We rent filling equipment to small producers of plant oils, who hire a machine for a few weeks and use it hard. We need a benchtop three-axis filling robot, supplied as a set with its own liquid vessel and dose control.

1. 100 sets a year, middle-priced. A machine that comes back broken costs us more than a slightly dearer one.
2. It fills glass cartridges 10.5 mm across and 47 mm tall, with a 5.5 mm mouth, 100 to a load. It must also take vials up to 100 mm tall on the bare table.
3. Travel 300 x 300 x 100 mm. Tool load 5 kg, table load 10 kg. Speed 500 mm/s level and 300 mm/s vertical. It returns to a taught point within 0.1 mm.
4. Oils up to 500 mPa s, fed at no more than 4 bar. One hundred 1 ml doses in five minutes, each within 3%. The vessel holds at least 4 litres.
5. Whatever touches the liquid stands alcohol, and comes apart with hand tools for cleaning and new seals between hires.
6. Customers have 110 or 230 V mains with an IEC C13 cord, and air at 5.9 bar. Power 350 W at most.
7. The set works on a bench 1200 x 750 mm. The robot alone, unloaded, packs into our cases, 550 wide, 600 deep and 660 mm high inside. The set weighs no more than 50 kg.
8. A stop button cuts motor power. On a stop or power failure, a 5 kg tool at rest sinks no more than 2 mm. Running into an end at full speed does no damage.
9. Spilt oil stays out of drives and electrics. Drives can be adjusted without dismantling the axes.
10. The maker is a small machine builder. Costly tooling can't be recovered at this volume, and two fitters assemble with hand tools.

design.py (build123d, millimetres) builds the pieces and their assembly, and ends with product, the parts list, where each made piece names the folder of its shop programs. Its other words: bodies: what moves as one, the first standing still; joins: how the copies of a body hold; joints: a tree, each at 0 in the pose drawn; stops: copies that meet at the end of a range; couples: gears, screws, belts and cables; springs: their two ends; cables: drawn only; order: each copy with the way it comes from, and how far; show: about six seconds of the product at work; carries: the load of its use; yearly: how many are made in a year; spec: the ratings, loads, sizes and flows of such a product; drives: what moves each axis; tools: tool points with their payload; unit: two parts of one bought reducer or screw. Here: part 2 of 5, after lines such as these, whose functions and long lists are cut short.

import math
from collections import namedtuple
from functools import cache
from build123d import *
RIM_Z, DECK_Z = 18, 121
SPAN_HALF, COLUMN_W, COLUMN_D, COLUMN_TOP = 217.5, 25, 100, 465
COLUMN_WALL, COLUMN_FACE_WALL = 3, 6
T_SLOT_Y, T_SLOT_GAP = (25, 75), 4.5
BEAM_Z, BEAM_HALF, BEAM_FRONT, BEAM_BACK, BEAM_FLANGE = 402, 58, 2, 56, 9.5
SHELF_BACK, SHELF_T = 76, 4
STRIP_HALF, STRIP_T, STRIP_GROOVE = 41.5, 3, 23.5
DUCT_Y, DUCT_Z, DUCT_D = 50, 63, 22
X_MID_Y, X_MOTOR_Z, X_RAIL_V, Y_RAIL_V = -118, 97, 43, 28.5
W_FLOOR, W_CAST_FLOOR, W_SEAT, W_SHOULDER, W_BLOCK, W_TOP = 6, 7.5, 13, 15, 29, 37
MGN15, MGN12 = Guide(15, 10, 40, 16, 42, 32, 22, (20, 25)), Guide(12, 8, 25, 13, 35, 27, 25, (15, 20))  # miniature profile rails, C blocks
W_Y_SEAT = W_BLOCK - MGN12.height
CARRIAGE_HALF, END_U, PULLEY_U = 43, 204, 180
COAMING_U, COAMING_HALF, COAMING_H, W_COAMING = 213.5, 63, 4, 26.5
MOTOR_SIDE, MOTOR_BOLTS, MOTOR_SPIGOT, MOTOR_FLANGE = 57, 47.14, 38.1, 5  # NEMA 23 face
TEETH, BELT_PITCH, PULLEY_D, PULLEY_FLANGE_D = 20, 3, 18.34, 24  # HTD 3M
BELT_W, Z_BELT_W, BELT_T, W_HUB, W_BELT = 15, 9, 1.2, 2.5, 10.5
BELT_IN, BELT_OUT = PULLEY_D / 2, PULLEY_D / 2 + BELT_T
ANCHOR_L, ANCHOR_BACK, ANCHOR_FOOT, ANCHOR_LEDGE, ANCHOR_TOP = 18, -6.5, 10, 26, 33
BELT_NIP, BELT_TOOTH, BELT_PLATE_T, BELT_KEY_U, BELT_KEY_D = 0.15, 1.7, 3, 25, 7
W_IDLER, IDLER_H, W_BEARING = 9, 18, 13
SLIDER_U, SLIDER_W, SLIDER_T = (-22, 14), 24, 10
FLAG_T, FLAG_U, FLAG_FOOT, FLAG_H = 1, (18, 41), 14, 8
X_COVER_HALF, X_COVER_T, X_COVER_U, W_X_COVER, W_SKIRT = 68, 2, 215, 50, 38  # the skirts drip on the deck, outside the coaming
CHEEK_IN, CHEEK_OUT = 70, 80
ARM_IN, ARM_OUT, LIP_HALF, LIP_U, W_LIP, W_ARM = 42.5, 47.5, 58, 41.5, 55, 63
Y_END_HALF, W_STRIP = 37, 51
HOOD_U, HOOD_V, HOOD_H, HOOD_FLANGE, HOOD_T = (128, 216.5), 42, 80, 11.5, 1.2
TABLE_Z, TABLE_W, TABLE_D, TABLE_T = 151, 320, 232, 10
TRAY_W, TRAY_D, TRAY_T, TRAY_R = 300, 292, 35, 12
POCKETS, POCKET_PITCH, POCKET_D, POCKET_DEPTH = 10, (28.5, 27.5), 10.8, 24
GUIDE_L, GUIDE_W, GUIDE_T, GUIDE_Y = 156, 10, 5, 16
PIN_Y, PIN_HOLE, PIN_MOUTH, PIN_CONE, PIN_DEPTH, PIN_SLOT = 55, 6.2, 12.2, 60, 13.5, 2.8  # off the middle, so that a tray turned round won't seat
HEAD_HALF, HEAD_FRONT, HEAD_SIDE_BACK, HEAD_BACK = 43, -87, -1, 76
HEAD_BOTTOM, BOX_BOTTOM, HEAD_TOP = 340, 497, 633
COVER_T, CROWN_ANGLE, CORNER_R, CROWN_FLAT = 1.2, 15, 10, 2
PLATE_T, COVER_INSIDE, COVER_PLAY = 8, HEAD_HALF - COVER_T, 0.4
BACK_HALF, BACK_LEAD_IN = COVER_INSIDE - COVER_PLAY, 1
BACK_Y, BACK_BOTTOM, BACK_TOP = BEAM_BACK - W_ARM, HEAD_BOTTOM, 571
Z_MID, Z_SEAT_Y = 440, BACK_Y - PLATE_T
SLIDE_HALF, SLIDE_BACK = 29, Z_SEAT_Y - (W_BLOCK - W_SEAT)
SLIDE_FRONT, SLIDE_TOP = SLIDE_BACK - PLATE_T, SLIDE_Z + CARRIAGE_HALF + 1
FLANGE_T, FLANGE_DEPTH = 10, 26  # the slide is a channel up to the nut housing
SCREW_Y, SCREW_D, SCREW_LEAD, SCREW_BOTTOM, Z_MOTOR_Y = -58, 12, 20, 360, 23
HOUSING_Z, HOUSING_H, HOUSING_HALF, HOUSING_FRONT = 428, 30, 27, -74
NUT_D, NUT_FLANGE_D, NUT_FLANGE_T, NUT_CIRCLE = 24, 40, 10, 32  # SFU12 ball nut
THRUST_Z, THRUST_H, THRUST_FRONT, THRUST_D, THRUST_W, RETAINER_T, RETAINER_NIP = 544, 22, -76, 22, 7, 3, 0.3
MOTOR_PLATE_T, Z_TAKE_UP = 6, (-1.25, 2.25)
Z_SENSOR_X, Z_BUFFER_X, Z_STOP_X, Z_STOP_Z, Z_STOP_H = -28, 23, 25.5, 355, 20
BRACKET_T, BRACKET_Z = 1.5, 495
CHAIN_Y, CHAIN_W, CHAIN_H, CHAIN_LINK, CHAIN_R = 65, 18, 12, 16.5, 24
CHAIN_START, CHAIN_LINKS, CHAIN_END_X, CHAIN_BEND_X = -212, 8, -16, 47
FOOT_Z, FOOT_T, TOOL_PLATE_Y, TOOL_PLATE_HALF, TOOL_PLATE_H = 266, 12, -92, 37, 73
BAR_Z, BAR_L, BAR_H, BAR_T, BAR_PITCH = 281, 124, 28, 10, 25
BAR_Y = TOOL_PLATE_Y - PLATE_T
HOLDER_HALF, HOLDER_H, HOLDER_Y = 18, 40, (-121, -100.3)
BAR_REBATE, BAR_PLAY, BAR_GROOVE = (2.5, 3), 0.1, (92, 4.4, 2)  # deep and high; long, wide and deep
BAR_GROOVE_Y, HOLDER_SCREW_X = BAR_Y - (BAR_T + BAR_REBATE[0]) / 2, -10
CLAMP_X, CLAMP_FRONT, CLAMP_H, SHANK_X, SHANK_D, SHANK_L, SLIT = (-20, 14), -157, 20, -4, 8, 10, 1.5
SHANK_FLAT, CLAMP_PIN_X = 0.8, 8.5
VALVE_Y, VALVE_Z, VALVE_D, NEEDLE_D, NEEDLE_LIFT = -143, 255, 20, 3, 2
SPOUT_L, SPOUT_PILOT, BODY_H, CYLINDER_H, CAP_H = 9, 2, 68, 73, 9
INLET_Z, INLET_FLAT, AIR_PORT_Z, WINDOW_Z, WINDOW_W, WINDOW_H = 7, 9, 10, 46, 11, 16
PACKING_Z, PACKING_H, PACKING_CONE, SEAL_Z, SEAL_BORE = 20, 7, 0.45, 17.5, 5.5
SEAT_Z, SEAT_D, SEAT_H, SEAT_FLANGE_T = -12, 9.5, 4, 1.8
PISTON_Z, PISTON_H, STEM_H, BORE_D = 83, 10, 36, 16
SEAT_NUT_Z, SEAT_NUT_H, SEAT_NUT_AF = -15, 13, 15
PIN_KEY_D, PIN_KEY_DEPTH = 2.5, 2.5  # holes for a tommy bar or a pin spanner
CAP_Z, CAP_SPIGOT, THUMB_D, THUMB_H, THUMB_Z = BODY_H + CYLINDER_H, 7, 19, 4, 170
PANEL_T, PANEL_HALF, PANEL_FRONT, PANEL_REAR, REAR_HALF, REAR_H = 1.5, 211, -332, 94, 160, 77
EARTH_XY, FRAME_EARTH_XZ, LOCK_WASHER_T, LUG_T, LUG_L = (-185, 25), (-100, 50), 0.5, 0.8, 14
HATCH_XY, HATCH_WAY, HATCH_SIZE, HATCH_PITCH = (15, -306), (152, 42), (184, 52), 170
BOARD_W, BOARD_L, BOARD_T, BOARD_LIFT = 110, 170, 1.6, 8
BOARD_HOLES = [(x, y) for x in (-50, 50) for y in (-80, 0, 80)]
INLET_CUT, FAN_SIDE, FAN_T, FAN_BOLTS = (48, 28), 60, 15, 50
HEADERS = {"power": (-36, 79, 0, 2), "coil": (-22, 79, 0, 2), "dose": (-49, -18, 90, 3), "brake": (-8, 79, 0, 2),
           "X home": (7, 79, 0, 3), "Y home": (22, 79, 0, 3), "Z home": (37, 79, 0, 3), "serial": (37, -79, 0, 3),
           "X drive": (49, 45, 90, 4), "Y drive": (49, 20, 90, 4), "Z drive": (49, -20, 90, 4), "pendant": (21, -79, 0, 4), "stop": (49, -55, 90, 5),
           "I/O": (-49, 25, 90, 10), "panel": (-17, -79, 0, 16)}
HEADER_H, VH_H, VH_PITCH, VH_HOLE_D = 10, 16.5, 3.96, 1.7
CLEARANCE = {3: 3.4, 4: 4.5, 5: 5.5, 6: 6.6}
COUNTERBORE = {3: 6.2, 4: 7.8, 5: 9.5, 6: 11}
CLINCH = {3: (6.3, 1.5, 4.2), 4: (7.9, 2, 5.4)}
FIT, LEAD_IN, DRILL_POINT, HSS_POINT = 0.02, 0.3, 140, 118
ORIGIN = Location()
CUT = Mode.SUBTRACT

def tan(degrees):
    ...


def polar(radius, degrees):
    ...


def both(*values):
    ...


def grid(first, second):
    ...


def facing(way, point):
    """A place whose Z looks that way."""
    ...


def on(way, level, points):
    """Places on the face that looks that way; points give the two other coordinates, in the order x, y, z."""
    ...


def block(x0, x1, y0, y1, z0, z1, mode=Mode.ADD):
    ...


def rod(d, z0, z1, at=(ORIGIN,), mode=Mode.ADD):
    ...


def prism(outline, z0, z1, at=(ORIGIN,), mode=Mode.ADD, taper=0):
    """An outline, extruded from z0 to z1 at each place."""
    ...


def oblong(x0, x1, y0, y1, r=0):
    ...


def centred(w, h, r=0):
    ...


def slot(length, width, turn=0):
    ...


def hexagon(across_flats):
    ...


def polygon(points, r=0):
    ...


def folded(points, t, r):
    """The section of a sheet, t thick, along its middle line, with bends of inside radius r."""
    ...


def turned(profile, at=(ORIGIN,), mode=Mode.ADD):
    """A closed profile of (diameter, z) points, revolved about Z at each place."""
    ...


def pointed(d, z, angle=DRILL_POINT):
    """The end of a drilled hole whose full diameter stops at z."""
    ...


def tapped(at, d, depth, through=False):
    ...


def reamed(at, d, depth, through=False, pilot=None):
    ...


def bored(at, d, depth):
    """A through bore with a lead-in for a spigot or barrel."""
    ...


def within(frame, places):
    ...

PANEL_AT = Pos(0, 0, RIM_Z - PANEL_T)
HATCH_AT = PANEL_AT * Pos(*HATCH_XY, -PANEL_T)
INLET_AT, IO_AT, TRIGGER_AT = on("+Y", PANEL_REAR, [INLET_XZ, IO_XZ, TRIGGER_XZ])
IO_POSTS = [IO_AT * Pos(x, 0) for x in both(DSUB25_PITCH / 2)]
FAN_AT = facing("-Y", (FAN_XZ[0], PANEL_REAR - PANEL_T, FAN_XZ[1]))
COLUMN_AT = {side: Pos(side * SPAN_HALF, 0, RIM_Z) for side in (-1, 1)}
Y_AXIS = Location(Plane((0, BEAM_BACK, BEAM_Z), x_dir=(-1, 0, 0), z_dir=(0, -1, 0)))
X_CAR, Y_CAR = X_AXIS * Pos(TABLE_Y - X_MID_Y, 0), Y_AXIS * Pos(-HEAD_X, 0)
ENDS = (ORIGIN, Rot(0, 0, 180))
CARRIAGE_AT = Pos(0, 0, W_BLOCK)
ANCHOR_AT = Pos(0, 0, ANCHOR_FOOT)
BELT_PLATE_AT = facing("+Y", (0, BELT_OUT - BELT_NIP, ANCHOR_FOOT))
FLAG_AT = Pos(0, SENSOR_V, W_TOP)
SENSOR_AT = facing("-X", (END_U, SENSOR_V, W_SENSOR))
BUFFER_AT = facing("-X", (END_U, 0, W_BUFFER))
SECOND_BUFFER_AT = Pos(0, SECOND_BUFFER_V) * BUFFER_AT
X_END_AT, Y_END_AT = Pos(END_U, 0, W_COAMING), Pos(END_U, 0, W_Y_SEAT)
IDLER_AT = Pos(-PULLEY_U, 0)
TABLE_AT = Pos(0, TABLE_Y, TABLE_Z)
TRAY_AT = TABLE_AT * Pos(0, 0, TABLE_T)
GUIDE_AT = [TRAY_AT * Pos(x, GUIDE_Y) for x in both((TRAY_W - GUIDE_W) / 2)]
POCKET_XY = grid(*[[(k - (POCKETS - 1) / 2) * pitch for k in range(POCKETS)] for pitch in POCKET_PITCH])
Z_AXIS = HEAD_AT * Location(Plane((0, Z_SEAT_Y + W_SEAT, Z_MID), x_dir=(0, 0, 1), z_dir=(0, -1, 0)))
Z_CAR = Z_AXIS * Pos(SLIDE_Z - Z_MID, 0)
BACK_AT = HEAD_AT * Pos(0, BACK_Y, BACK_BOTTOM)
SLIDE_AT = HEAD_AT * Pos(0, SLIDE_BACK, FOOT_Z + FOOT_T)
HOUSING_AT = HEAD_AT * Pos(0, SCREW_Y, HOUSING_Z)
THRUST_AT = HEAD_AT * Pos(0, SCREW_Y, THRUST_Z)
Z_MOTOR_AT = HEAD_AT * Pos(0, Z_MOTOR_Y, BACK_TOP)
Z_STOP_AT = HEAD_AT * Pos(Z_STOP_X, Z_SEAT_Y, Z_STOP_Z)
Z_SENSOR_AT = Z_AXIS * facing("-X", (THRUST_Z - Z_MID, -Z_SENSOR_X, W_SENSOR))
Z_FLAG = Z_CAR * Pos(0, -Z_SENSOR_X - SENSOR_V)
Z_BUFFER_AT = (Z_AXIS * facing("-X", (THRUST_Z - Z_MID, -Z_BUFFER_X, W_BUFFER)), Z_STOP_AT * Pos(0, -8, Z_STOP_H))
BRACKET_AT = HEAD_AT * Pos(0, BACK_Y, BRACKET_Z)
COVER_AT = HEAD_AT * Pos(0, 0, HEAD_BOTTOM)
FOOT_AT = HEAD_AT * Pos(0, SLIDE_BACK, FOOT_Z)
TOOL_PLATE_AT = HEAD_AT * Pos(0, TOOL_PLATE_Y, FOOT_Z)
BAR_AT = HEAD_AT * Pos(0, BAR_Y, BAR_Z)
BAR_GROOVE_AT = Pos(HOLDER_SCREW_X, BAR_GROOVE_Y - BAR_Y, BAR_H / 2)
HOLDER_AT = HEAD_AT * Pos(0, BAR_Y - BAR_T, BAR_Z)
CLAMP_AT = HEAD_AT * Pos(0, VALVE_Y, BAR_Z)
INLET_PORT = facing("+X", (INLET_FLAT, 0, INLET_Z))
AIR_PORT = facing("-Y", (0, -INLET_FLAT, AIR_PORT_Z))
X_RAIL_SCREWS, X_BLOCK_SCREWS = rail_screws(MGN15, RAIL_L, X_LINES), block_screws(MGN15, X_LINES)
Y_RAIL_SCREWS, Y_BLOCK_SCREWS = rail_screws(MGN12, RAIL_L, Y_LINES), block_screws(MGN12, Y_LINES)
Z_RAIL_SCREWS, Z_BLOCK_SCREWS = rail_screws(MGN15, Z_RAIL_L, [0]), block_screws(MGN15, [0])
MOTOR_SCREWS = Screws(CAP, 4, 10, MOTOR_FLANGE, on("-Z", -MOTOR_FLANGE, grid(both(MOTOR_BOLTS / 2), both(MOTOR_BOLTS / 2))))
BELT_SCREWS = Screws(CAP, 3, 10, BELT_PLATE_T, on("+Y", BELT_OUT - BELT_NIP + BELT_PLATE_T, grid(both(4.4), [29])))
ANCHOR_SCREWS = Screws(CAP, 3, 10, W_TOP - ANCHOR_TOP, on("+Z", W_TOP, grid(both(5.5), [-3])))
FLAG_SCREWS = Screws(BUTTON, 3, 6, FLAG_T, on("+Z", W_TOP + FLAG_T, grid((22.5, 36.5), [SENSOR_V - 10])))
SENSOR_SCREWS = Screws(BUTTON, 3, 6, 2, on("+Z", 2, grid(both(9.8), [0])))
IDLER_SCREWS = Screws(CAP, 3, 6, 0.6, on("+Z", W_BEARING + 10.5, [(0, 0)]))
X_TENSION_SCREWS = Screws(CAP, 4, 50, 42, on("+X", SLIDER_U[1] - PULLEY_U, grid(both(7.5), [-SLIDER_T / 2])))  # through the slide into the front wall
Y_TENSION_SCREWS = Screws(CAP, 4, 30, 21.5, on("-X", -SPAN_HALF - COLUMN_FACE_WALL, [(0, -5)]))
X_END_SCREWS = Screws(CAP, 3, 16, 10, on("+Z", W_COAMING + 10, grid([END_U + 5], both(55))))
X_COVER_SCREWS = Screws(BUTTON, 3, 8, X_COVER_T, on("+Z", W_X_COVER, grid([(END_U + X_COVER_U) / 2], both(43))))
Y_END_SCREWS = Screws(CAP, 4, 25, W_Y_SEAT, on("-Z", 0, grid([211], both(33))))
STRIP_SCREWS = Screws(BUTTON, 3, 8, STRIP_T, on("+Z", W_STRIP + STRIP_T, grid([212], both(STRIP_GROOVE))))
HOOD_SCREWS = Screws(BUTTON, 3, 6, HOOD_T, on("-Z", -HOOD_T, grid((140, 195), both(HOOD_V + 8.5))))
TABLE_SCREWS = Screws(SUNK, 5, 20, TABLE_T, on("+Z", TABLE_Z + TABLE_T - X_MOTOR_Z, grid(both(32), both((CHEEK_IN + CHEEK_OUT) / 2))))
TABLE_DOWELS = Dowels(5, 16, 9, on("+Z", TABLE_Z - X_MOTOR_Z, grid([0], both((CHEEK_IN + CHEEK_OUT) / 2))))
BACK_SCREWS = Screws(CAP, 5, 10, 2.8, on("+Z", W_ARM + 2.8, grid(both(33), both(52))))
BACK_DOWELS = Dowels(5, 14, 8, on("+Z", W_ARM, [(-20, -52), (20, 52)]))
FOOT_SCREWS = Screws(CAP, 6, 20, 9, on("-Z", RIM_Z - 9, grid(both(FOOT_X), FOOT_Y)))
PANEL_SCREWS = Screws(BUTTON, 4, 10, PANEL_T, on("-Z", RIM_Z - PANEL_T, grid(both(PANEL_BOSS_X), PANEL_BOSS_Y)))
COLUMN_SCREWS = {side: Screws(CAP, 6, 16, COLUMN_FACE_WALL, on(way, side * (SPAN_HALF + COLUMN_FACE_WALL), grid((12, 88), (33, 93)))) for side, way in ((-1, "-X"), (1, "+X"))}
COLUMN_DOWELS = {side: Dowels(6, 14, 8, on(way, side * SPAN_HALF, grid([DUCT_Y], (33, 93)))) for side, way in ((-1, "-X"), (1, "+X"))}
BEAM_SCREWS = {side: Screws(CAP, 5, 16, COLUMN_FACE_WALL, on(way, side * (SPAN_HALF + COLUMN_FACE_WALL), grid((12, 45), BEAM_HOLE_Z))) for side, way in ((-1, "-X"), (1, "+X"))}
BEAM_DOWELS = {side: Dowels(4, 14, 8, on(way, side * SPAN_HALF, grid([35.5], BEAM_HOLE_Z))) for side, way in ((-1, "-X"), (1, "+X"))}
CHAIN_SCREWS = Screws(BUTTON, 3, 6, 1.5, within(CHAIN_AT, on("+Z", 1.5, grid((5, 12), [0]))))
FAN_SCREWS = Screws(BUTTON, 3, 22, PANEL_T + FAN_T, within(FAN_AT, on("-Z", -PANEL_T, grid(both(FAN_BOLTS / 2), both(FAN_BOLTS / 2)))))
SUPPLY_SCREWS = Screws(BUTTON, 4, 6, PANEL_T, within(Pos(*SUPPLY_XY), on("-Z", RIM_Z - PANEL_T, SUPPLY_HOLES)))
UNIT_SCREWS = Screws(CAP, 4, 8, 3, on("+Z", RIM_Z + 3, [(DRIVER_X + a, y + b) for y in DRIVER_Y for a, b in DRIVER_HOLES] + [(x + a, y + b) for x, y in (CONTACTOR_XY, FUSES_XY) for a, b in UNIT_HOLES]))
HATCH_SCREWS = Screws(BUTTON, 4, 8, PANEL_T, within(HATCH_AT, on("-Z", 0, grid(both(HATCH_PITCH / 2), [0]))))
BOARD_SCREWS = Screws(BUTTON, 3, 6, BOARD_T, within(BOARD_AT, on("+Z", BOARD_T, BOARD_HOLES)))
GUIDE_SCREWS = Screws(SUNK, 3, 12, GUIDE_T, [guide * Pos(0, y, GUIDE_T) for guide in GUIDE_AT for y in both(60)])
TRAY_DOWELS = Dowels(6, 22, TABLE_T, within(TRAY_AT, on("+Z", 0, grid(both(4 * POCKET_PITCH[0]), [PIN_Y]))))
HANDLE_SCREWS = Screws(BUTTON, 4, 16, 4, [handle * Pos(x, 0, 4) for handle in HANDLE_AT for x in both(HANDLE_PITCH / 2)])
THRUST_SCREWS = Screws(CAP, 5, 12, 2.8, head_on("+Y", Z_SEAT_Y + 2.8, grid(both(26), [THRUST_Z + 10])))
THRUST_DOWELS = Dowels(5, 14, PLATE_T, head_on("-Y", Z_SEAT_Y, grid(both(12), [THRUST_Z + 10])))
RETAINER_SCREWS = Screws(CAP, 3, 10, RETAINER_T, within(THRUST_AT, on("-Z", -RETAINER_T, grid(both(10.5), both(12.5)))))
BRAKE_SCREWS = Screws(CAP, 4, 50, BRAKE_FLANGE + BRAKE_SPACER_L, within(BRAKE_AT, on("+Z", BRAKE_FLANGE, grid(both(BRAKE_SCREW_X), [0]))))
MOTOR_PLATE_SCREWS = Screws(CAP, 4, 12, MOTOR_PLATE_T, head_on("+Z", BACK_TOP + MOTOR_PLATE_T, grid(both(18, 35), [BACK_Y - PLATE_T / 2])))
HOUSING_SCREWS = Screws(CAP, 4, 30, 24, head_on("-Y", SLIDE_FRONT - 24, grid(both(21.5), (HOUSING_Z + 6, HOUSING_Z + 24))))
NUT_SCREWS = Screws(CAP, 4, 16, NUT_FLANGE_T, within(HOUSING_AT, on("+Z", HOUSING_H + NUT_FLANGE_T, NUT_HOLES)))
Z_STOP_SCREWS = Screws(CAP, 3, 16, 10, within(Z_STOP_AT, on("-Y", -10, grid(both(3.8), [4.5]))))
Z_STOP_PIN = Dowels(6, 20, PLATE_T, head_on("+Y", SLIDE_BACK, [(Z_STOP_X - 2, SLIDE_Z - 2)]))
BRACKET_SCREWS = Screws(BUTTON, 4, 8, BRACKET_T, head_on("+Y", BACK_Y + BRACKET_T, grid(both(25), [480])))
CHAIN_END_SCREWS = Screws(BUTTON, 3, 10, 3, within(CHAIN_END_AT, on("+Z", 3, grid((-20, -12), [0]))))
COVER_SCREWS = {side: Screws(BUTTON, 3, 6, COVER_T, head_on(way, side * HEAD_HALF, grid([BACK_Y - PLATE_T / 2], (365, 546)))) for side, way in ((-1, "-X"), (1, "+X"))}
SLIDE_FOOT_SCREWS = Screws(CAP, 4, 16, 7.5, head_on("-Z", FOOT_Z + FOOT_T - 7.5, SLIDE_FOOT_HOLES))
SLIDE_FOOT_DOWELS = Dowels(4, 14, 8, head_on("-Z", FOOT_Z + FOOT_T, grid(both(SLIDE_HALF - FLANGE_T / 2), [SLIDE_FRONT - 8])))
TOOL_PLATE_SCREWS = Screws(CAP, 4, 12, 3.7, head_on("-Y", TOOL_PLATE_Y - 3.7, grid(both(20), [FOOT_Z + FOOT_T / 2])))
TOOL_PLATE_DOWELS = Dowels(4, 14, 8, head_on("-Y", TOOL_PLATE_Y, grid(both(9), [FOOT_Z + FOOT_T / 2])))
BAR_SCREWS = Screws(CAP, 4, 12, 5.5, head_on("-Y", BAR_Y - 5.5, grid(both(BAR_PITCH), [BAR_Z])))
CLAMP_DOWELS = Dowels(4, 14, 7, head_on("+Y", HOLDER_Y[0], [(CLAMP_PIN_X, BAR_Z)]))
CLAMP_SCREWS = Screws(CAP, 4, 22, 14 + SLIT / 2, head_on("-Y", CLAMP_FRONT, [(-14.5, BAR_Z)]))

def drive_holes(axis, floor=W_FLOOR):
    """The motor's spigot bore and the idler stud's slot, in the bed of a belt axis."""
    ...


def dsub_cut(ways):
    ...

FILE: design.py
@cache
def make_bottom_panel():
    """Carries the electrics; its upturned end closes the notch in the base's rear wall."""
    t = PANEL_T
    with BuildPart() as p:
        section = folded([(PANEL_FRONT, t / 2), (PANEL_REAR - t / 2, t / 2), (PANEL_REAR - t / 2, REAR_H)], t, t)
        prism(section, -REAR_HALF, REAR_HALF, [facing("+X", (0, 0, 0))])
        prism(oblong(-PANEL_HALF, PANEL_HALF, PANEL_FRONT, PANEL_REAR - 5, 4), 0, t)
        for screws in (FOOT_SCREWS, PANEL_SCREWS, SUPPLY_SCREWS):
            rod(CLEARANCE[screws.d], -10, 0, screws.places(PANEL_AT), CUT)
        rod(CLINCH[4][2], -10, 0, UNIT_SCREWS.places(PANEL_AT) + HATCH_SCREWS.places(PANEL_AT), CUT)
        prism(centred(*HATCH_WAY, 6), 0, t, [Pos(*HATCH_XY)], CUT)
        rod(CLINCH[3][2], -10, 0, BOARD_SCREWS.places(PANEL_AT), CUT)
        rod(CLEARANCE[4], 0, t, [Pos(*EARTH_XY)], CUT)
        # Air comes in at the front and leaves through the fan
        prism(slot(40, 4, 90), 0, t, [Pos(x, -290) for x in range(-180, -70, 10)], CUT)
        wall = PANEL_AT.inverse()
        for x, length in ((0, 54), *grid(both(7), [52]), *grid(both(14), [46]), *grid(both(21), [32])):
            prism(slot(length, 4.5, 90), -t, 0, [wall * FAN_AT * Pos(x, 0)], CUT)
        prism(centred(*INLET_CUT, 1), -t, 0, [wall * INLET_AT], CUT)
        prism(dsub_cut(25), -t, 0, [wall * IO_AT], CUT)
        rod(8.2, -t, 0, [wall * TRIGGER_AT], CUT)
        rod(3.1, -t, 0, within(wall, IO_POSTS), CUT)
        FAN_SCREWS.clear(PANEL_AT, reach=t)
    return p.part


@cache
def make_hatch():
    """Opens on the X idler's nut and tension screws, and on the plugs of the nose's leads."""
    with BuildPart() as p:
        prism(centred(*HATCH_SIZE, 4), 0, PANEL_T)
        HATCH_SCREWS.clear(HATCH_AT)
    return p.part


@cache
def make_motion_board():
    """Controller, program memory, serial ports and 24 V outputs; the user's inputs and outputs are opto-coupled, on his own supply."""
    with BuildPart() as p:
        prism(centred(BOARD_W, BOARD_L), 0, BOARD_T)
        rod(3.2, 0, BOARD_T, [Pos(*xy) for xy in BOARD_HOLES], CUT)
        rod(VH_HOLE_D, 0, BOARD_T, [Pos(*HEADERS["power"][:2]) * Pos(x, 0) for x in both(VH_PITCH / 2)], CUT)
    return p.part


# ---------------------------------------------------------------- bridge


@cache
def column_section(side):
    """The column's extrusion: three voids for cables and screw heads, two T-slots in the inner face."""
    with BuildSketch() as s:
        add(oblong(0, side * COLUMN_W, 0, COLUMN_D, 1))
        add(oblong(side * COLUMN_FACE_WALL, side * (COLUMN_W - COLUMN_WALL), COLUMN_WALL, COLUMN_D - COLUMN_WALL), mode=CUT)
        for y in T_SLOT_Y:
            add(oblong(0, side * 8.5, y - 6.5, y + 6.5))
            add(oblong(0, side * COLUMN_W, y - 1.5, y + 1.5))
            add(oblong(side * 2, side * 5.5, y - 4, y + 4), mode=CUT)
            add(oblong(0, side * 2, y - T_SLOT_GAP / 2, y + T_SLOT_GAP / 2), mode=CUT)
    return s.sketch


Y_MOTOR_PORT, Y_SENSOR_PORT, CHAIN_PORT = (63, 437, 12), (45, BEAM_Z - 8, 12), (64, COLUMN_TOP, 12)  # y, z, diameter
CHAIN_PORT_DEPTH = 9  # through the wall and the T-slot's boss


def column(side):
    at, height = COLUMN_AT[side], COLUMN_TOP - RIM_Z
    with BuildPart() as p:
        prism(column_section(side), 0, height)
        for screws in (COLUMN_SCREWS[side], BEAM_SCREWS[side]):
            screws.clear(at)
            rod(11, 10, COLUMN_W, screws.places(at), CUT)
        for dowels in (COLUMN_DOWELS[side], BEAM_DOWELS[side]):
            dowels.slip(at, through=COLUMN_FACE_WALL, slotted=True)
        if side < 0:
            for y, z, d in ((DUCT_Y, DUCT_Z, DUCT_D), Y_MOTOR_PORT, Y_SENSOR_PORT):
                rod(d, -COLUMN_FACE_WALL, 0, on("+X", 0, [(y, z - RIM_Z)]), CUT)
            prism(slot(24, CHAIN_PORT[2], 90), -CHAIN_PORT_DEPTH, 0, on("+X", 0, [(CHAIN_PORT[0], height)]), CUT)
        else:
            tension = Y_AXIS.inverse() * at
            Y_TENSION_SCREWS.clear(tension, reach=COLUMN_FACE_WALL)
            rod(COUNTERBORE[4], 10, COLUMN_W, Y_TENSION_SCREWS.places(tension), CUT)
    return p.part


@cache
def make_left_column():
    return column(-1)


@cache
def make_right_column():
    return column(1)


@cache
def beam_section():
    """The beam's extrusion in v and w: an open channel with two rail lands, and a shelf behind for the drag chain."""
    depth, inner = BEAM_BACK - BEAM_FRONT, BEAM_HALF - BEAM_FLANGE
    with BuildSketch() as s:
        add(oblong(-BEAM_HALF, BEAM_HALF, 0, depth))
        fillet(s.vertices().group_by(Axis.Y)[-1], 4)
        add(oblong(-inner, inner, W_FLOOR, depth), mode=CUT)
        for side in (-1, 1):
            add(oblong(side * (Y_RAIL_V - 8.5), side * (Y_RAIL_V + 9.5), W_FLOOR, W_Y_SEAT + 2))
        add(oblong(-BEAM_HALF, SHELF_T - BEAM_HALF, BEAM_BACK - SHELF_BACK, 0))
    return s.sketch


Y_SEAT_V = (-Y_RAIL_V - MGN12.rail_w / 2 - 0.5, Y_RAIL_V + MGN12.rail_w / 2)  # the lower rail bears on its shoulder


@cache
def make_beam():
    with BuildPart() as p:
        prism(beam_section(), -SPAN_HALF, SPAN_HALF, [facing("+X", (0, 0, 0))])
        block(-SPAN_HALF, SPAN_HALF, *Y_SEAT_V, W_Y_SEAT, W_BLOCK, CUT)
        for side in (-1, 1):
            block(side * (END_U - 1), side * SPAN_HALF, -40, 40, W_Y_SEAT, W_BLOCK, CUT)
        drive_holes(ORIGIN)
        MOTOR_SCREWS.tap(Pos(-PULLEY_U, 0))
        Y_RAIL_SCREWS.tap()
        for end in ENDS:
            Y_END_SCREWS.clear(end)
        HOOD_SCREWS.tap()
        rod(BELT_KEY_D, -BEAM_FLANGE, 0, on("+Y", BEAM_HALF, [(BELT_KEY_U + seat.position.X, seat.position.Z) for seat in BELT_SCREWS.seats]), CUT)  # for the belt clamp's key
        CHAIN_SCREWS.tap(Y_AXIS, through=SHELF_T)
        for side in (-1, 1):
            BEAM_SCREWS[side].tap(Y_AXIS)
            BEAM_DOWELS[side].press(Y_AXIS)
    return p.part


@cache
def strip_section():
    with BuildSketch() as s:
        add(oblong(-STRIP_HALF, STRIP_HALF, 0, STRIP_T))
        for side in (-1, 1):
            add(oblong(side * (STRIP_HALF - 2.5), side * STRIP_HALF, -6, 0))
            v = side * STRIP_GROOVE
            add(polygon([(v - 0.7, STRIP_T), (v, STRIP_T - 0.5), (v + 0.7, STRIP_T)]), mode=CUT)
    return s.sketch


STRIP_L = 2 * SPAN_HALF - 1


@cache
def make_beam_cover():
    with BuildPart() as p:
        prism(strip_section(), -STRIP_L / 2, STRIP_L / 2, [facing("+X", (0, 0, 0))])
        for end in ENDS:
            STRIP_SCREWS.clear(end * Pos(0, 0, W_STRIP))
    return p.part


def stop_face(piece, buffers):
    """The holes for home sensor and buffers in the face that ends a belt axis."""
    SENSOR_SCREWS.tap(SENSOR_AT.inverse() * piece)
    tapped(within(piece.inverse(), buffers), 4, 6.5)


@cache
def make_y_end_block():
    with BuildPart() as p:
        block(0, SPAN_HALF - END_U - 0.5, -Y_END_HALF, Y_END_HALF, 0, W_STRIP - W_Y_SEAT)
        stop_face(Y_END_AT, [BUFFER_AT])
        Y_END_SCREWS.tap(Y_END_AT)
        STRIP_SCREWS.tap(Y_END_AT)
    return p.part


@cache
def make_y_motor_cover():
    """A folded hood over the Y motor and its cable."""
    t, (u0, u1), (v0, v1) = HOOD_T, HOOD_U, both(HOOD_V)
    top, skin = t / 2 - HOOD_H, -t / 2
    with BuildPart() as p:
        hat = [(v0 - HOOD_FLANGE, skin), (v0 + t / 2, skin), (v0 + t / 2, top), (v1 - t / 2, top), (v1 - t / 2, skin), (v1 + HOOD_FLANGE, skin)]
        prism(folded(hat, t, t), u0 + 3, u1 - 3, [facing("+X", (0, 0, 0))])
        ends = [(u0 + t / 2, -1), (u0 + t / 2, top), (u1 - t / 2, top), (u1 - t / 2, BEAM_BACK - COLUMN_D - 1)]
        prism(folded(ends, t, t), 3 - v1, -3 - v0, [facing("-Y", (0, 0, 0))])
        HOOD_SCREWS.clear()
    return p.part


# ---------------------------------------------------------------- pieces that X and Y share


def carriage_holes(screws):
    """What every belt carriage has: the blocks' screws, the belt anchor's pocket and the home flag's holes."""
    screws.clear(CARRIAGE_AT, sunk=PLATE_T - screws.grip)
    prism(oblong(-ANCHOR_L / 2 - 0.1, ANCHOR_L / 2 + 0.1, ANCHOR_BACK - 4, BELT_OUT + 9.5, 3.5), 0, ANCHOR_TOP - W_BLOCK, mode=CUT)
    ANCHOR_SCREWS.clear(CARRIAGE_AT)
    FLAG_SCREWS.tap(CARRIAGE_AT, through=PLATE_T)


@cache
def make_x_carriage():
    with BuildPart() as p:
        height = TABLE_Z - X_MOTOR_Z - W_BLOCK
        block(-CARRIAGE_HALF, CARRIAGE_HALF, -CHEEK_OUT, CHEEK_OUT, 0, height)
        block(-CARRIAGE_HALF, CARRIAGE_HALF, -CHEEK_IN, CHEEK_IN, PLATE_T, height, CUT)
        carriage_holes(X_BLOCK_SCREWS)
        TABLE_SCREWS.tap(CARRIAGE_AT)
        TABLE_DOWELS.press(CARRIAGE_AT)
    return p.part


@cache
def make_y_carriage():
    with BuildPart() as p:
        lip, height = W_LIP - W_BLOCK, W_ARM - W_BLOCK
        block(-CARRIAGE_HALF, CARRIAGE_HALF, -ARM_OUT, ARM_OUT, 0, lip)
        block(-LIP_U, LIP_U, -LIP_HALF, LIP_HALF, lip, height)
        block(-CARRIAGE_HALF, CARRIAGE_HALF, -ARM_IN, ARM_IN, PLATE_T, height, CUT)
        carriage_holes(Y_BLOCK_SCREWS)
        BACK_SCREWS.tap(CARRIAGE_AT, through=height - lip)
        BACK_DOWELS.press(CARRIAGE_AT, through=height - lip)
    return p.part


ANCHOR_GROOVES = [(k - 2.5) * BELT_PITCH for k in range(6)]


@cache
def make_belt_anchor():
    """Its grooves take six of the belt's teeth; the ledge above them stops the belt plate once the belt's back is nipped."""
    ledge, face = ANCHOR_LEDGE - ANCHOR_FOOT, BELT_OUT - BELT_NIP
    with BuildPart() as p:
        block(-ANCHOR_L / 2, ANCHOR_L / 2, ANCHOR_BACK, face, 0, ANCHOR_TOP - ANCHOR_FOOT)
        block(-ANCHOR_L / 2, ANCHOR_L / 2, BELT_IN, face, 0, ledge, CUT)
        prism(slot(2 * ledge, BELT_TOOTH, 90), -BELT_T, 0, on("+Y", BELT_IN, grid(ANCHOR_GROOVES, [0])), CUT)
        BELT_SCREWS.tap(ANCHOR_AT)
        ANCHOR_SCREWS.tap(ANCHOR_AT)
    return p.part


@cache
def make_belt_plate():
    with BuildPart() as p:
        prism(oblong(-ANCHOR_L / 2, ANCHOR_L / 2, ANCHOR_FOOT - ANCHOR_TOP + 0.2, 0, 1), 0, BELT_PLATE_T)
        BELT_SCREWS.clear(BELT_PLATE_AT)
    return p.part


STUD_TOP, STUD_TAIL, STUD_THREAD = W_BEARING + 9.9 - W_FLOOR, -23, 9
STUD = [(0, STUD_TAIL), (4.8, STUD_TAIL), (6, STUD_TAIL + 0.6), (6, 0), (13, 0), (13, 2.5), (6.8, 2.5), (6.8, W_BEARING - W_FLOOR),
        (5, W_BEARING - W_FLOOR), (5, STUD_TOP - 0.3), (4.4, STUD_TOP), (0, STUD_TOP)]


@cache
def make_idler_stud():
    with BuildPart() as p:
        turned(STUD)
        IDLER_SCREWS.tap(Pos(0, 0, W_FLOOR))
    return p.part


@cache
def make_idler_slide():
    """Tension screws draw it, and the idler's stud with it, along the slot: in the beam one from outside, in the base two from within."""
    with BuildPart() as p:
        block(*SLIDER_U, -SLIDER_W / 2, SLIDER_W / 2, -SLIDER_T, 0)
        rod(6.2, -SLIDER_T, 0, mode=CUT)
        tapped(on("-X", SLIDER_U[0], [(0, -SLIDER_T / 2)]), 4, 12)
        X_TENSION_SCREWS.clear(IDLER_AT)
    return p.part


@cache
def make_home_flag():
    t = FLAG_T
    with BuildPart() as p:
        prism(folded([(-FLAG_FOOT, t / 2), (0, t / 2), (0, FLAG_H)], t, t), *FLAG_U, [facing("+X", (0, 0, 0))])
        FLAG_SCREWS.clear(FLAG_AT)
    return p.part


# ---------------------------------------------------------------- table


@cache
def make_x_cover():
    t, half = X_COVER_T, X_COVER_HALF - X_COVER_T / 2
    with BuildPart() as p:
        skirt = W_SKIRT - W_X_COVER
        prism(folded([(-half, skirt), (-half, -t / 2), (half, -t / 2), (half, skirt)], t, t), -X_COVER_U, X_COVER_U, [facing("+X", (0, 0, 0))])
        for end in ENDS:
            X_COVER_SCREWS.clear(end * Pos(0, 0, W_X_COVER))
    return p.part


@cache
def make_x_cover_end():
    """Stands on the coaming, closes the cover's end, and carries the cover."""
    half, height = X_COVER_HALF - X_COVER_T - 0.3, W_X_COVER - X_COVER_T - W_COAMING
    with BuildPart() as p:
        with BuildSketch() as s:
            add(oblong(-half, half, 0, height))
            fillet(s.vertices().group_by(Axis.Y)[-1], 2.5)
        prism(s.sketch, 0, X_COVER_U - END_U, [facing("+X", (0, 0, 0))])
        stop_face(X_END_AT, [BUFFER_AT, SECOND_BUFFER_AT])
        X_END_SCREWS.clear(X_END_AT, sunk=height - X_END_SCREWS.grip)
        X_COVER_SCREWS.tap(X_END_AT)
    return p.part


@cache
def make_table_plate():
    with BuildPart() as p:
        prism(centred(TABLE_W, TABLE_D, 10), 0, TABLE_T)
        TABLE_SCREWS.clear(X_CAR.inverse() * TABLE_AT)
        TABLE_DOWELS.slip(X_CAR.inverse() * TABLE_AT, through=TABLE_T, slotted=True)
        TRAY_DOWELS.press(TABLE_AT, through=TABLE_T)
        GUIDE_SCREWS.tap(TABLE_AT, through=TABLE_T)
    return p.part


@cache
def make_tray_guide():
    with BuildPart() as p:
        prism(centred(GUIDE_W, GUIDE_L, 3), 0, GUIDE_T)
        GUIDE_SCREWS.clear(GUIDE_AT[0])
    return p.part


@cache
def make_tray():
    with BuildPart() as p:
        prism(centred(TRAY_W, TRAY_D, TRAY_R), 0, TRAY_T)
        turned([(0, 0), (POCKET_D + 1, 0), (POCKET_D, -0.5), (POCKET_D, -POCKET_DEPTH), (0, -POCKET_DEPTH)], on("+Z", TRAY_T, POCKET_XY), CUT)
        for side in (-1, 1):
            rebate = oblong(side * (TRAY_W / 2 - GUIDE_W - 0.5), side * (TRAY_W / 2 + 10), GUIDE_Y - GUIDE_L / 2 - 1, GUIDE_Y + GUIDE_L / 2 + 1, 3.5)
            prism(rebate, 0, GUIDE_T + 0.5, mode=CUT)
        # A hole for one pin and a slot for the other, since acetal grows with heat; their cones centre the tray before it meets the guides
        hole, slotted = (TRAY_AT.inverse() * seat * Rot(180, 0, 0) for seat in TRAY_DOWELS.seats)
        cone = (PIN_MOUTH - PIN_HOLE) / 2 / tan(PIN_CONE / 2)
        turned([(0, 0), (PIN_MOUTH, 0), (PIN_HOLE, -cone), *pointed(PIN_HOLE, -PIN_DEPTH)], [hole], CUT)
        prism(slot(PIN_HOLE + PIN_SLOT, PIN_HOLE), -PIN_DEPTH, 0, [slotted], CUT)
        prism(slot(PIN_MOUTH + PIN_SLOT, PIN_MOUTH), 0, -cone, [slotted], CUT, taper=PIN_CONE / 2)
        HANDLE_SCREWS.tap(TRAY_AT)
    return p.part


# ---------------------------------------------------------------- head


@cache
def make_z_back_plate():
    """Carries the Z rail, bearing block, motor and cover."""
    with BuildPart() as p:
        block(-BACK_HALF, BACK_HALF, -PLATE_T, 0, 0, BACK_TOP - BACK_BOTTOM)
        chamfer(p.edges().filter_by(Axis.Y).group_by(Axis.Z)[-1], BACK_LEAD_IN)
        BACK_SCREWS.clear(Y_CAR.inverse() * BACK_AT, sunk=PLATE_T - BACK_SCREWS.grip)
        BACK_DOWELS.slip(Y_CAR.inverse() * BACK_AT, through=PLATE_T)
        Z_RAIL_SCREWS.tap(Z_AXIS.inverse() * BACK_AT, through=PLATE_T)
        THRUST_SCREWS.clear(BACK_AT, sunk=PLATE_T - THRUST_SCREWS.grip)
        THRUST_DOWELS.press(BACK_AT, through=PLATE_T)
        Z_STOP_SCREWS.tap(BACK_AT, through=PLATE_T)
        BRACKET_SCREWS.tap(BACK_AT, through=PLATE_T)
        MOTOR_PLATE_SCREWS.tap(BACK_AT)
        for side in (-1, 1):
            COVER_SCREWS[side].tap(BACK_AT)
        rod(6.6, -PLATE_T, 0, on("+Y", 0, [(-35, THRUST_Z - 11 - BACK_BOTTOM)]), CUT)
    return p.part

@cache
def make_z_slide():
    with BuildPart() as p:
        block(-SLIDE_HALF, SLIDE_HALF, -PLATE_T, 0, 0, SLIDE_TOP - FOOT_Z - FOOT_T)
        for side in (-1, 1):
            block(side * (SLIDE_HALF - FLANGE_T), side * SLIDE_HALF, -PLATE_T - FLANGE_DEPTH, -PLATE_T, 0, HOUSING_Z - 0.5 - FOOT_Z - FOOT_T)
        Z_BLOCK_SCREWS.clear(Z_CAR.inverse() * SLIDE_AT, sunk=PLATE_T - Z_BLOCK_SCREWS.grip)
        FLAG_SCREWS.tap(Z_FLAG.inverse() * SLIDE_AT, through=PLATE_T)
        HOUSING_SCREWS.tap(SLIDE_AT, through=PLATE_T)
        Z_STOP_PIN.press(SLIDE_AT, through=PLATE_T)
        SLIDE_FOOT_SCREWS.tap(SLIDE_AT)
        SLIDE_FOOT_DOWELS.press(SLIDE_AT, to_the_point=True)
    return p.part


@cache
def make_nut_housing():
    """Ties the ball nut to the slide."""
    with BuildPart() as p:
        block(-HOUSING_HALF, HOUSING_HALF, HOUSING_FRONT - SCREW_Y, SLIDE_FRONT - SCREW_Y, 0, HOUSING_H)
        bored(on("+Z", HOUSING_H, [(0, 0)]), NUT_D + 0.05, HOUSING_H)
        HOUSING_SCREWS.clear(HOUSING_AT, sunk=SLIDE_FRONT - HOUSING_FRONT - HOUSING_SCREWS.grip)
        NUT_SCREWS.tap(HOUSING_AT)
    return p.part


@cache
def make_bearing_block():
    """Seats the ball screw's pair of 708 bearings."""
    with BuildPart() as p:
        with BuildSketch() as s:
            add(oblong(-41, 41, THRUST_FRONT - SCREW_Y, Z_SEAT_Y - SCREW_Y))
            fillet(s.vertices().group_by(Axis.Y)[0], 8)
        extrude(amount=THRUST_H)
        prism(oblong(-16, 16, -30, 19, 3.5), 0, RETAINER_NIP, mode=CUT)  # so that the retainer bears on the rings
        seat = [(0, RETAINER_NIP), (THRUST_D + 1, RETAINER_NIP), (THRUST_D, RETAINER_NIP + 0.5), (THRUST_D, 2 * THRUST_W)]
        turned([*seat, (THRUST_D - 2, 2 * THRUST_W), (THRUST_D - 2, THRUST_H), (0, THRUST_H)], mode=CUT)
        THRUST_SCREWS.tap(THRUST_AT)
        THRUST_DOWELS.slip(THRUST_AT)
        RETAINER_SCREWS.tap(THRUST_AT)
        BRAKE_SCREWS.tap(THRUST_AT)
        SENSOR_SCREWS.tap(Z_SENSOR_AT.inverse() * THRUST_AT)
        tapped([THRUST_AT.inverse() * Z_BUFFER_AT[0]], 4, 6.5)
    return p.part


@cache
def make_bearing_retainer():
    """Holds the outer rings up against their shoulder."""
    with BuildPart() as p:
        prism(centred(30, 35, 3), -RETAINER_T, 0)
        rod(18.5, -RETAINER_T, 0, mode=CUT)
        RETAINER_SCREWS.clear(THRUST_AT)
    return p.part


SPACER = [(8.1, 0), (12, 0), (12, 4), (8.1, 4)]


@cache
def make_screw_spacer():
    """Passes the lock nut's preload to the inner rings."""
    with BuildPart() as p:
        turned(SPACER)
    return p.part


@cache
def make_z_motor_plate():
    """Its slots let it slide back to tension the Z belt."""
    with BuildPart() as p:
        prism(oblong(-41, 41, Z_SEAT_Y - 4 - Z_MOTOR_Y, 29, 3), 0, MOTOR_PLATE_T)
        bored(on("-Z", 0, [(0, 0)]), MOTOR_SPIGOT + 0.1, MOTOR_PLATE_T)
        MOTOR_SCREWS.tap(through=MOTOR_PLATE_T)
        slots = [seat * Pos(0, -sum(Z_TAKE_UP) / 2) for seat in MOTOR_PLATE_SCREWS.places(Z_MOTOR_AT)]
        prism(slot(CLEARANCE[4] + Z_TAKE_UP[1] - Z_TAKE_UP[0], CLEARANCE[4], 90), -MOTOR_PLATE_T, 0, slots, CUT)
    return p.part


@cache
def make_z_stop():
    """Carries the buffer that the slide's pin meets at the bottom."""
    with BuildPart() as p:
        block(-8, 8, -14.5, 0, 0, Z_STOP_H)
        Z_STOP_SCREWS.clear(Z_STOP_AT, sunk=4.5)
        tapped([Z_STOP_AT.inverse() * Z_BUFFER_AT[1]], 4, 6.5)
    return p.part


@cache
def make_chain_bracket():
    """The floor of the head's rear box; its tab takes the drag chain's moving end."""
    t, chain = BRACKET_T, CHAIN_Y - BACK_Y
    with BuildPart() as p:
        prism(folded([(t / 2, -22), (t / 2, t / 2), (chain + CHAIN_W / 2, t / 2)], t, t), -BACK_HALF, BACK_HALF, [facing("+X", (0, 0, 0))])
        prism(oblong(CHAIN_END_X, HEAD_HALF + 9, chain - CHAIN_W / 2 - 1, chain + 30, 2), 0, t, mode=CUT)
        BRACKET_SCREWS.clear(BRACKET_AT)
        rod(CLINCH[3][2], -10, 0, CHAIN_END_SCREWS.places(BRACKET_AT), CUT)
    return p.part


def head_line(inset, back):
    """The cover's plan, that far inside its skin: a rolled crown, two short flats, two round corners and the sides."""
    corner, sine = CORNER_R + COVER_T, math.sin(math.radians(CROWN_ANGLE))
    crown = (HEAD_HALF - corner * (1 - sine) - CROWN_FLAT * math.cos(math.radians(CROWN_ANGLE))) / sine
    x, y = polar(crown - inset, CROWN_ANGLE - 90)
    with BuildLine() as line:
        arc = ThreePointArc((-x, HEAD_FRONT + crown + y), (0, HEAD_FRONT + inset), (x, HEAD_FRONT + crown + y))
        flat = PolarLine(arc @ 1, CROWN_FLAT, CROWN_ANGLE)
        bend = JernArc(flat @ 1, flat % 1, corner - inset, 90 - CROWN_ANGLE)
        side = Line(bend @ 1, ((bend @ 1).X, back))
        mirror([flat, bend, side], Plane.YZ)
    return line.line


def head_plan(inset, back):
    edges = head_line(inset, back).edges()
    face = Face(Wire([*edges, Edge.make_line((inset - HEAD_HALF, back), (HEAD_HALF - inset, back))]))
    return face if face.normal_at().Z > 0 else -face


@cache
def make_head_cover():
    height, box = HEAD_TOP - HEAD_BOTTOM, BOX_BOTTOM - HEAD_BOTTOM
    with BuildPart() as p:
        prism(head_plan(0, HEAD_BACK), 0, height)
        prism(head_plan(COVER_T, HEAD_BACK + 1), 0, height, mode=CUT)
        block(-50, 50, HEAD_SIDE_BACK, HEAD_BACK, 0, box, CUT)
        prism(oblong(CHAIN_Y - CHAIN_W / 2 - 2, HEAD_BACK + 9, box - 9, box + 27, 3), 0, 50, [facing("+X", (0, 0, 0))], CUT)  # the chain's way in
        for side in (-1, 1):
            COVER_SCREWS[side].clear(COVER_AT)
    return p.part


@cache
def make_head_lid():
    """Top and back of the head in one fold, welded into the cover."""
    t, drop = COVER_T, BOX_BOTTOM - HEAD_TOP + COVER_T
    with BuildPart() as p:
        prism(head_plan(t, 0), 0, t)
        prism(folded([(0, t / 2), (HEAD_BACK - t / 2, t / 2), (HEAD_BACK - t / 2, drop)], t, t), -COVER_INSIDE, COVER_INSIDE, [facing("+X", (0, 0, 0))])
        prism(oblong(-50, -25, drop - 9, drop + 54, 3), -5, 5, [facing("-Y", (0, HEAD_BACK, 0))], CUT)  # the motor cable's loop
    return p.part


# ---------------------------------------------------------------- tool


@cache
def make_z_foot():
    with BuildPart() as p:
        block(-SLIDE_HALF, SLIDE_HALF, TOOL_PLATE_Y - SLIDE_BACK, 1.5, 0, FOOT_T)
        SLIDE_FOOT_SCREWS.clear(FOOT_AT, sunk=FOOT_T - SLIDE_FOOT_SCREWS.grip)
        SLIDE_FOOT_DOWELS.slip(FOOT_AT, slotted=True)
        TOOL_PLATE_SCREWS.tap(FOOT_AT)
        TOOL_PLATE_DOWELS.press(FOOT_AT)
    return p.part


@cache
def make_tool_plate():
    with BuildPart() as p:
        block(-TOOL_PLATE_HALF, TOOL_PLATE_HALF, -PLATE_T, 0, 0, TOOL_PLATE_H)
        TOOL_PLATE_SCREWS.clear(TOOL_PLATE_AT, sunk=PLATE_T - TOOL_PLATE_SCREWS.grip)
        TOOL_PLATE_DOWELS.slip(TOOL_PLATE_AT, through=PLATE_T)
        for rise in (0, 15, 40):  # the bar's heights for cartridges, vials and bottles
            BAR_SCREWS.tap(TOOL_PLATE_AT * Pos(0, 0, -rise), through=PLATE_T)
    return p.part


@cache
def make_tool_bar():
    """The holder's lips run in two rebates behind it, and the holder's screw in a groove whose ends stop it."""
    with BuildPart() as p:
        block(-BAR_L / 2, BAR_L / 2, -BAR_T, 0, -BAR_H / 2, BAR_H / 2)
        for side in (-1, 1):
            block(-BAR_L / 2, BAR_L / 2, -BAR_REBATE[0], 0, side * (BAR_H / 2 - BAR_REBATE[1]), side * BAR_H / 2, CUT)
        prism(slot(*BAR_GROOVE[:2]), -BAR_GROOVE[2], 0, [BAR_GROOVE_AT], CUT)
        for shift in both(BAR_PITCH) + [0]:
            BAR_SCREWS.clear(BAR_AT * Pos(shift, 0, 0), sunk=BAR_T - BAR_SCREWS.grip)
    return p.part


HOLDER_SLOT_Y, HOLDER_SLOT_Z = BAR_T - BAR_REBATE[0] + BAR_PLAY, (-BAR_H / 2, BAR_H / 2 + 2 * BAR_PLAY)


@cache
def make_tool_holder():
    """Slides along the bar on a T-slot; the upper screw clamps it there, the lower one locks the valve clamp's shank."""
    front, back = (y - BAR_Y + BAR_T for y in HOLDER_Y)
    lips = BAR_H / 2 - BAR_REBATE[1] + 0.3
    with BuildPart() as p:
        block(-HOLDER_HALF, HOLDER_HALF, front, back, -HOLDER_H / 2, HOLDER_H / 2)
        block(-HOLDER_HALF, HOLDER_HALF, 0, back, -lips, lips, CUT)
        block(-HOLDER_HALF, HOLDER_HALF, 0, HOLDER_SLOT_Y, *HOLDER_SLOT_Z, CUT)
        reamed(on("-Y", front, [(SHANK_X, 0)]), SHANK_D + FIT, -front, through=True)
        CLAMP_DOWELS.slip(HOLDER_AT, through=-front)
        tapped(on("+Z", HOLDER_H / 2, [(HOLDER_SCREW_X, BAR_GROOVE_Y - BAR_Y + BAR_T)]), 4, HOLDER_H / 2 - HOLDER_SLOT_Z[1], through=True)
        tapped(on("-Z", -HOLDER_H / 2, [(SHANK_X, front + 5.5)]), 4, HOLDER_H / 2, through=True)
    return p.part


@cache
def make_valve_clamp():
    """Comes off with the valve; its shank and a dowel put the tip back where it was."""
    with BuildPart() as p:
        back = HOLDER_Y[0] - VALVE_Y
        prism(oblong(*CLAMP_X, CLAMP_FRONT - VALVE_Y, back, 2), -CLAMP_H / 2, CLAMP_H / 2)
        turned([(0, 0), (SHANK_D, 0), (SHANK_D, SHANK_L - LEAD_IN), (SHANK_D - 2 * LEAD_IN, SHANK_L), (0, SHANK_L)], on("+Y", back, [(SHANK_X, 0)]))
        block(SHANK_X - SHANK_D, SHANK_X + SHANK_D, back, back + SHANK_L, -SHANK_D, SHANK_FLAT - SHANK_D / 2, CUT)
        CLAMP_DOWELS.press(CLAMP_AT)
        bored(on("-Z", -CLAMP_H / 2, [(0, 0)]), VALVE_D + FIT, CLAMP_H)
        block(CLAMP_X[0], 0, -SLIT / 2, SLIT / 2, -CLAMP_H / 2, CLAMP_H / 2, CUT)
        CLAMP_SCREWS.clear(CLAMP_AT)
        CLAMP_SCREWS.tap(CLAMP_AT)
    return p.part


# ---------------------------------------------------------------- valve

BODY_OUTSIDE = [(10.4, -SPOUT_L), (10.7, 0.15 - SPOUT_L), (10.7, SPOUT_PILOT - SPOUT_L), (12, SPOUT_PILOT + 0.65 - SPOUT_L), (12, -2), (10.6, -2), (10.6, 0),
                (VALVE_D - 1, 0), (VALVE_D, 0.5), (VALVE_D, BODY_H)]
CHAMBER_D, CHAMBER_TOP, GLAND_THREAD, LANTERN_Z, LANTERN_THREAD = 6, 15, 11, 38, 9
SEAL_RECESS = [(SEAL_BORE, PACKING_Z - PACKING_CONE), (SEAL_BORE, SEAL_Z), (SEAL_BORE - 0.2, SEAL_Z), (SEAL_BORE - 0.2, SEAL_Z - 0.5), (3.2, SEAL_Z - 0.5)]  # reamed, for an O-ring 3 x 1.5
BODY_INSIDE = [(16, BODY_H), (16, BODY_H - LANTERN_THREAD), (15, BODY_H - LANTERN_THREAD), (15, LANTERN_Z), (8, LANTERN_Z), (8, LANTERN_Z - GLAND_THREAD), (7, LANTERN_Z - GLAND_THREAD),
               (7, PACKING_Z), *SEAL_RECESS, (3.2, CHAMBER_TOP), (CHAMBER_D, CHAMBER_TOP), (CHAMBER_D, -SPOUT_L)]


@cache
def make_valve_body():
    """Fluid chamber below, packing in the middle, and a lantern through whose windows the gland is tightened."""
    with BuildPart() as p:
        turned(BODY_OUTSIDE + BODY_INSIDE)
        prism(centred(WINDOW_W, WINDOW_H, 3.2), -VALVE_D, VALVE_D, [facing("-Y", (0, 0, WINDOW_Z))], CUT)
        turned([(0, 2), (10.5, 2), (10.5, 0), (6, 0), (6, -5), (5, -5), (5, -7.5), (0, -7.5)], [INLET_PORT], CUT)
    return p.part


def pin_key_holes(at):
    turned([(0, 0), (PIN_KEY_D, 0), *pointed(PIN_KEY_D, -PIN_KEY_DEPTH, HSS_POINT)], at, CUT)


SEAT_FLOOR, SPOUT_STOP, SEAT_NUT_THREAD = SEAT_Z - SEAT_NUT_Z, -SPOUT_L - SEAT_NUT_Z, 5.4
SEAT_NUT_OUTSIDE = [(SEAT_NUT_AF - 3, 0), (17, 2.5), (17, SEAT_NUT_H - 1), (SEAT_NUT_AF, SEAT_NUT_H)]


@cache
def make_seat_nut():
    """Tightens metal to metal on the body's spout, so that its torque stays off the seat; an O-ring seals between the two."""
    with BuildPart() as p:
        thread = SEAT_NUT_H - SEAT_NUT_THREAD
        turned(SEAT_NUT_OUTSIDE + [(12, SEAT_NUT_H), (12, thread), (11, thread), (11, SPOUT_STOP), (SEAT_D, SPOUT_STOP), (SEAT_D, SEAT_FLOOR), (5, SEAT_FLOOR), (5, 0)])
        prism(hexagon(SEAT_NUT_AF), 0, SEAT_NUT_H, mode=Mode.INTERSECT)
    return p.part


SEAT_OUTSIDE = [(CHAMBER_D - 0.2, SEAT_H), (CHAMBER_D - 0.2, SEAT_FLANGE_T), (SEAT_D + 0.06, SEAT_FLANGE_T), (SEAT_D + 0.06, LEAD_IN), (SEAT_D - 0.4, 0)]
SEAT_BORE, SEAT_MOUTH = 2, 2.8
NEEDLE_GUIDE = NEEDLE_D + 0.03
PACKING = [(NEEDLE_GUIDE, -PACKING_CONE), (SEAL_BORE, -PACKING_CONE), (6.98, 0), (6.98, PACKING_H), (NEEDLE_GUIDE, PACKING_H)]
GLAND_HEAD, GLAND_D, GLAND_KEY_Z = (13, 22), 12, 18
GLAND = [(3.2, 0), (6.7, 0), (6.7, 3), (8, 3.65), (8, 11), (6.6, 11), (6.6, GLAND_HEAD[0]), (GLAND_D, GLAND_HEAD[0]), (GLAND_D, GLAND_HEAD[1]), (3.2, GLAND_HEAD[1])]
GLAND_KEYS = [Rot(0, 0, turn) * facing("-Y", (0, -GLAND_D / 2, GLAND_KEY_Z)) for turn in range(0, 360, 72)]


@cache
def make_valve_seat():
    """Pressed into the seat nut; its boss carries the O-ring."""
    with BuildPart() as p:
        turned([*SEAT_OUTSIDE, (SEAT_BORE, 0), (SEAT_BORE, SEAT_H - 0.4), (SEAT_MOUTH, SEAT_H)])
    return p.part


@cache
def make_packing():
    """The gland wedges it into its cone, and so on to the needle; it also shuts the O-ring's recess."""
    with BuildPart() as p:
        turned(PACKING)
    return p.part


@cache
def make_gland():
    """Stands on the packing with 2 of take-up left under its head."""
    with BuildPart() as p:
        turned(GLAND)
        pin_key_holes(GLAND_KEYS)
    return p.part


CYLINDER_SPIGOT, BUSH_D, BUSH_H, ROD_RING_D, BORE_FLOOR, CAP_THREAD, VENT_Z, RING_Z = 8, 8, 6, 5.4, 14, 8.5, 60, 18
CYLINDER_OUTSIDE = [(14.8, -CYLINDER_SPIGOT), (16, 0.6 - CYLINDER_SPIGOT), (16, -2), (14.6, -2), (14.6, 0), (VALVE_D, 0),
                    (VALVE_D, RING_Z), (VALVE_D - 0.6, RING_Z), (VALVE_D - 0.6, RING_Z + 0.8), (VALVE_D, RING_Z + 0.8), (VALVE_D, CYLINDER_H)]
CYLINDER_INSIDE = [(18, CYLINDER_H), (18, CYLINDER_H - CAP_THREAD), (17, CYLINDER_H - CAP_THREAD), (17, CYLINDER_H - 10.5), (BORE_D, CYLINDER_H - 12), (BORE_D, BORE_FLOOR),
                   (6, BORE_FLOOR), (6, 6), (3.2, 6), (3.2, 0), (ROD_RING_D, 0), (ROD_RING_D, BUSH_H - CYLINDER_SPIGOT), (BUSH_D, BUSH_H - CYLINDER_SPIGOT), (BUSH_D, -CYLINDER_SPIGOT)]


@cache
def make_air_cylinder():
    with BuildPart() as p:
        turned(CYLINDER_OUTSIDE + CYLINDER_INSIDE)
        turned([(0, 2), (10.5, 2), (10.5, 0), (5, 0), (5, -5), (4.2, -5), (4.2, -7.5), (0, -7.5)], [AIR_PORT], CUT)
        rod(1.5, -4, 1, on("+Y", VALVE_D / 2, [(0, VENT_Z)]), CUT)
        pin_key_holes(on("+Y", VALVE_D / 2, [(0, BORE_FLOOR / 2)]))
    return p.part


BUSH = [(NEEDLE_GUIDE, 0), (BUSH_D - 0.04, 0), (BUSH_D - 0.04, BUSH_H - 0.4), (BUSH_D - 0.6, BUSH_H), (NEEDLE_GUIDE, BUSH_H)]
RING_GROOVE = (13.5, 4, 6)  # root diameter, from, to: O-ring 13.3 x 1.5
PISTON = [(0, 0), (BORE_D - 1.1, 0), (BORE_D - 0.1, 0.5), (BORE_D - 0.1, RING_GROOVE[1]), RING_GROOVE[:2], RING_GROOVE[::2], (BORE_D - 0.1, RING_GROOVE[2]), (BORE_D - 0.1, PISTON_H),
          (8.5, PISTON_H), (8.5, PISTON_H + STEM_H - 1), (6.5, PISTON_H + STEM_H), (0, PISTON_H + STEM_H)]
NEEDLE_Z, NEEDLE_THREAD = SEAT_Z + SEAT_H - 0.9, 6
NEEDLE_L = PISTON_Z + NEEDLE_THREAD - NEEDLE_Z
NEEDLE = [(0, 0), (1, 0), (NEEDLE_D, 1), (NEEDLE_D, NEEDLE_L - 0.4), (NEEDLE_D - 0.8, NEEDLE_L), (0, NEEDLE_L)]
CYLINDER_CAP = [(5, -CAP_SPIGOT), (16.8, -CAP_SPIGOT), (18, 0.6 - CAP_SPIGOT), (18, -2), (16.6, -2), (16.6, 0), (VALVE_D, 0), (VALVE_D, CAP_H - 0.5), (VALVE_D - 1, CAP_H), (5, CAP_H)]
THUMB_NUT = [(5, 0), (THUMB_D - 1.6, 0), (THUMB_D, 0.8), (THUMB_D, THUMB_H - 0.8), (THUMB_D - 1.6, THUMB_H), (5, THUMB_H)]
SPRING_D, SPRING_WIRE, SPRING_COILS, SPRING_FREE = 12, 1.4, 12, 62
SPRING_L = CAP_Z - CAP_SPIGOT - PISTON_Z - PISTON_H
STROKE_TIP_Z, STROKE_L = PISTON_Z + PISTON_H + STEM_H + NEEDLE_LIFT, 45


@cache
def make_rod_bush():
    with BuildPart() as p:
        turned(BUSH)
    return p.part


@cache
def make_piston():
    with BuildPart() as p:
        turned(PISTON)
        tapped(on("-Z", 0, [(0, 0)]), 3, NEEDLE_THREAD + 1)
    return p.part


@cache
def make_needle():
    with BuildPart() as p:
        turned(NEEDLE)
    return p.part


@cache
def make_cylinder_cap():
    with BuildPart() as p:
        turned(CYLINDER_CAP)
        pin_key_holes(on("+Z", CAP_H, grid(both(6.5), [0])))
    return p.part
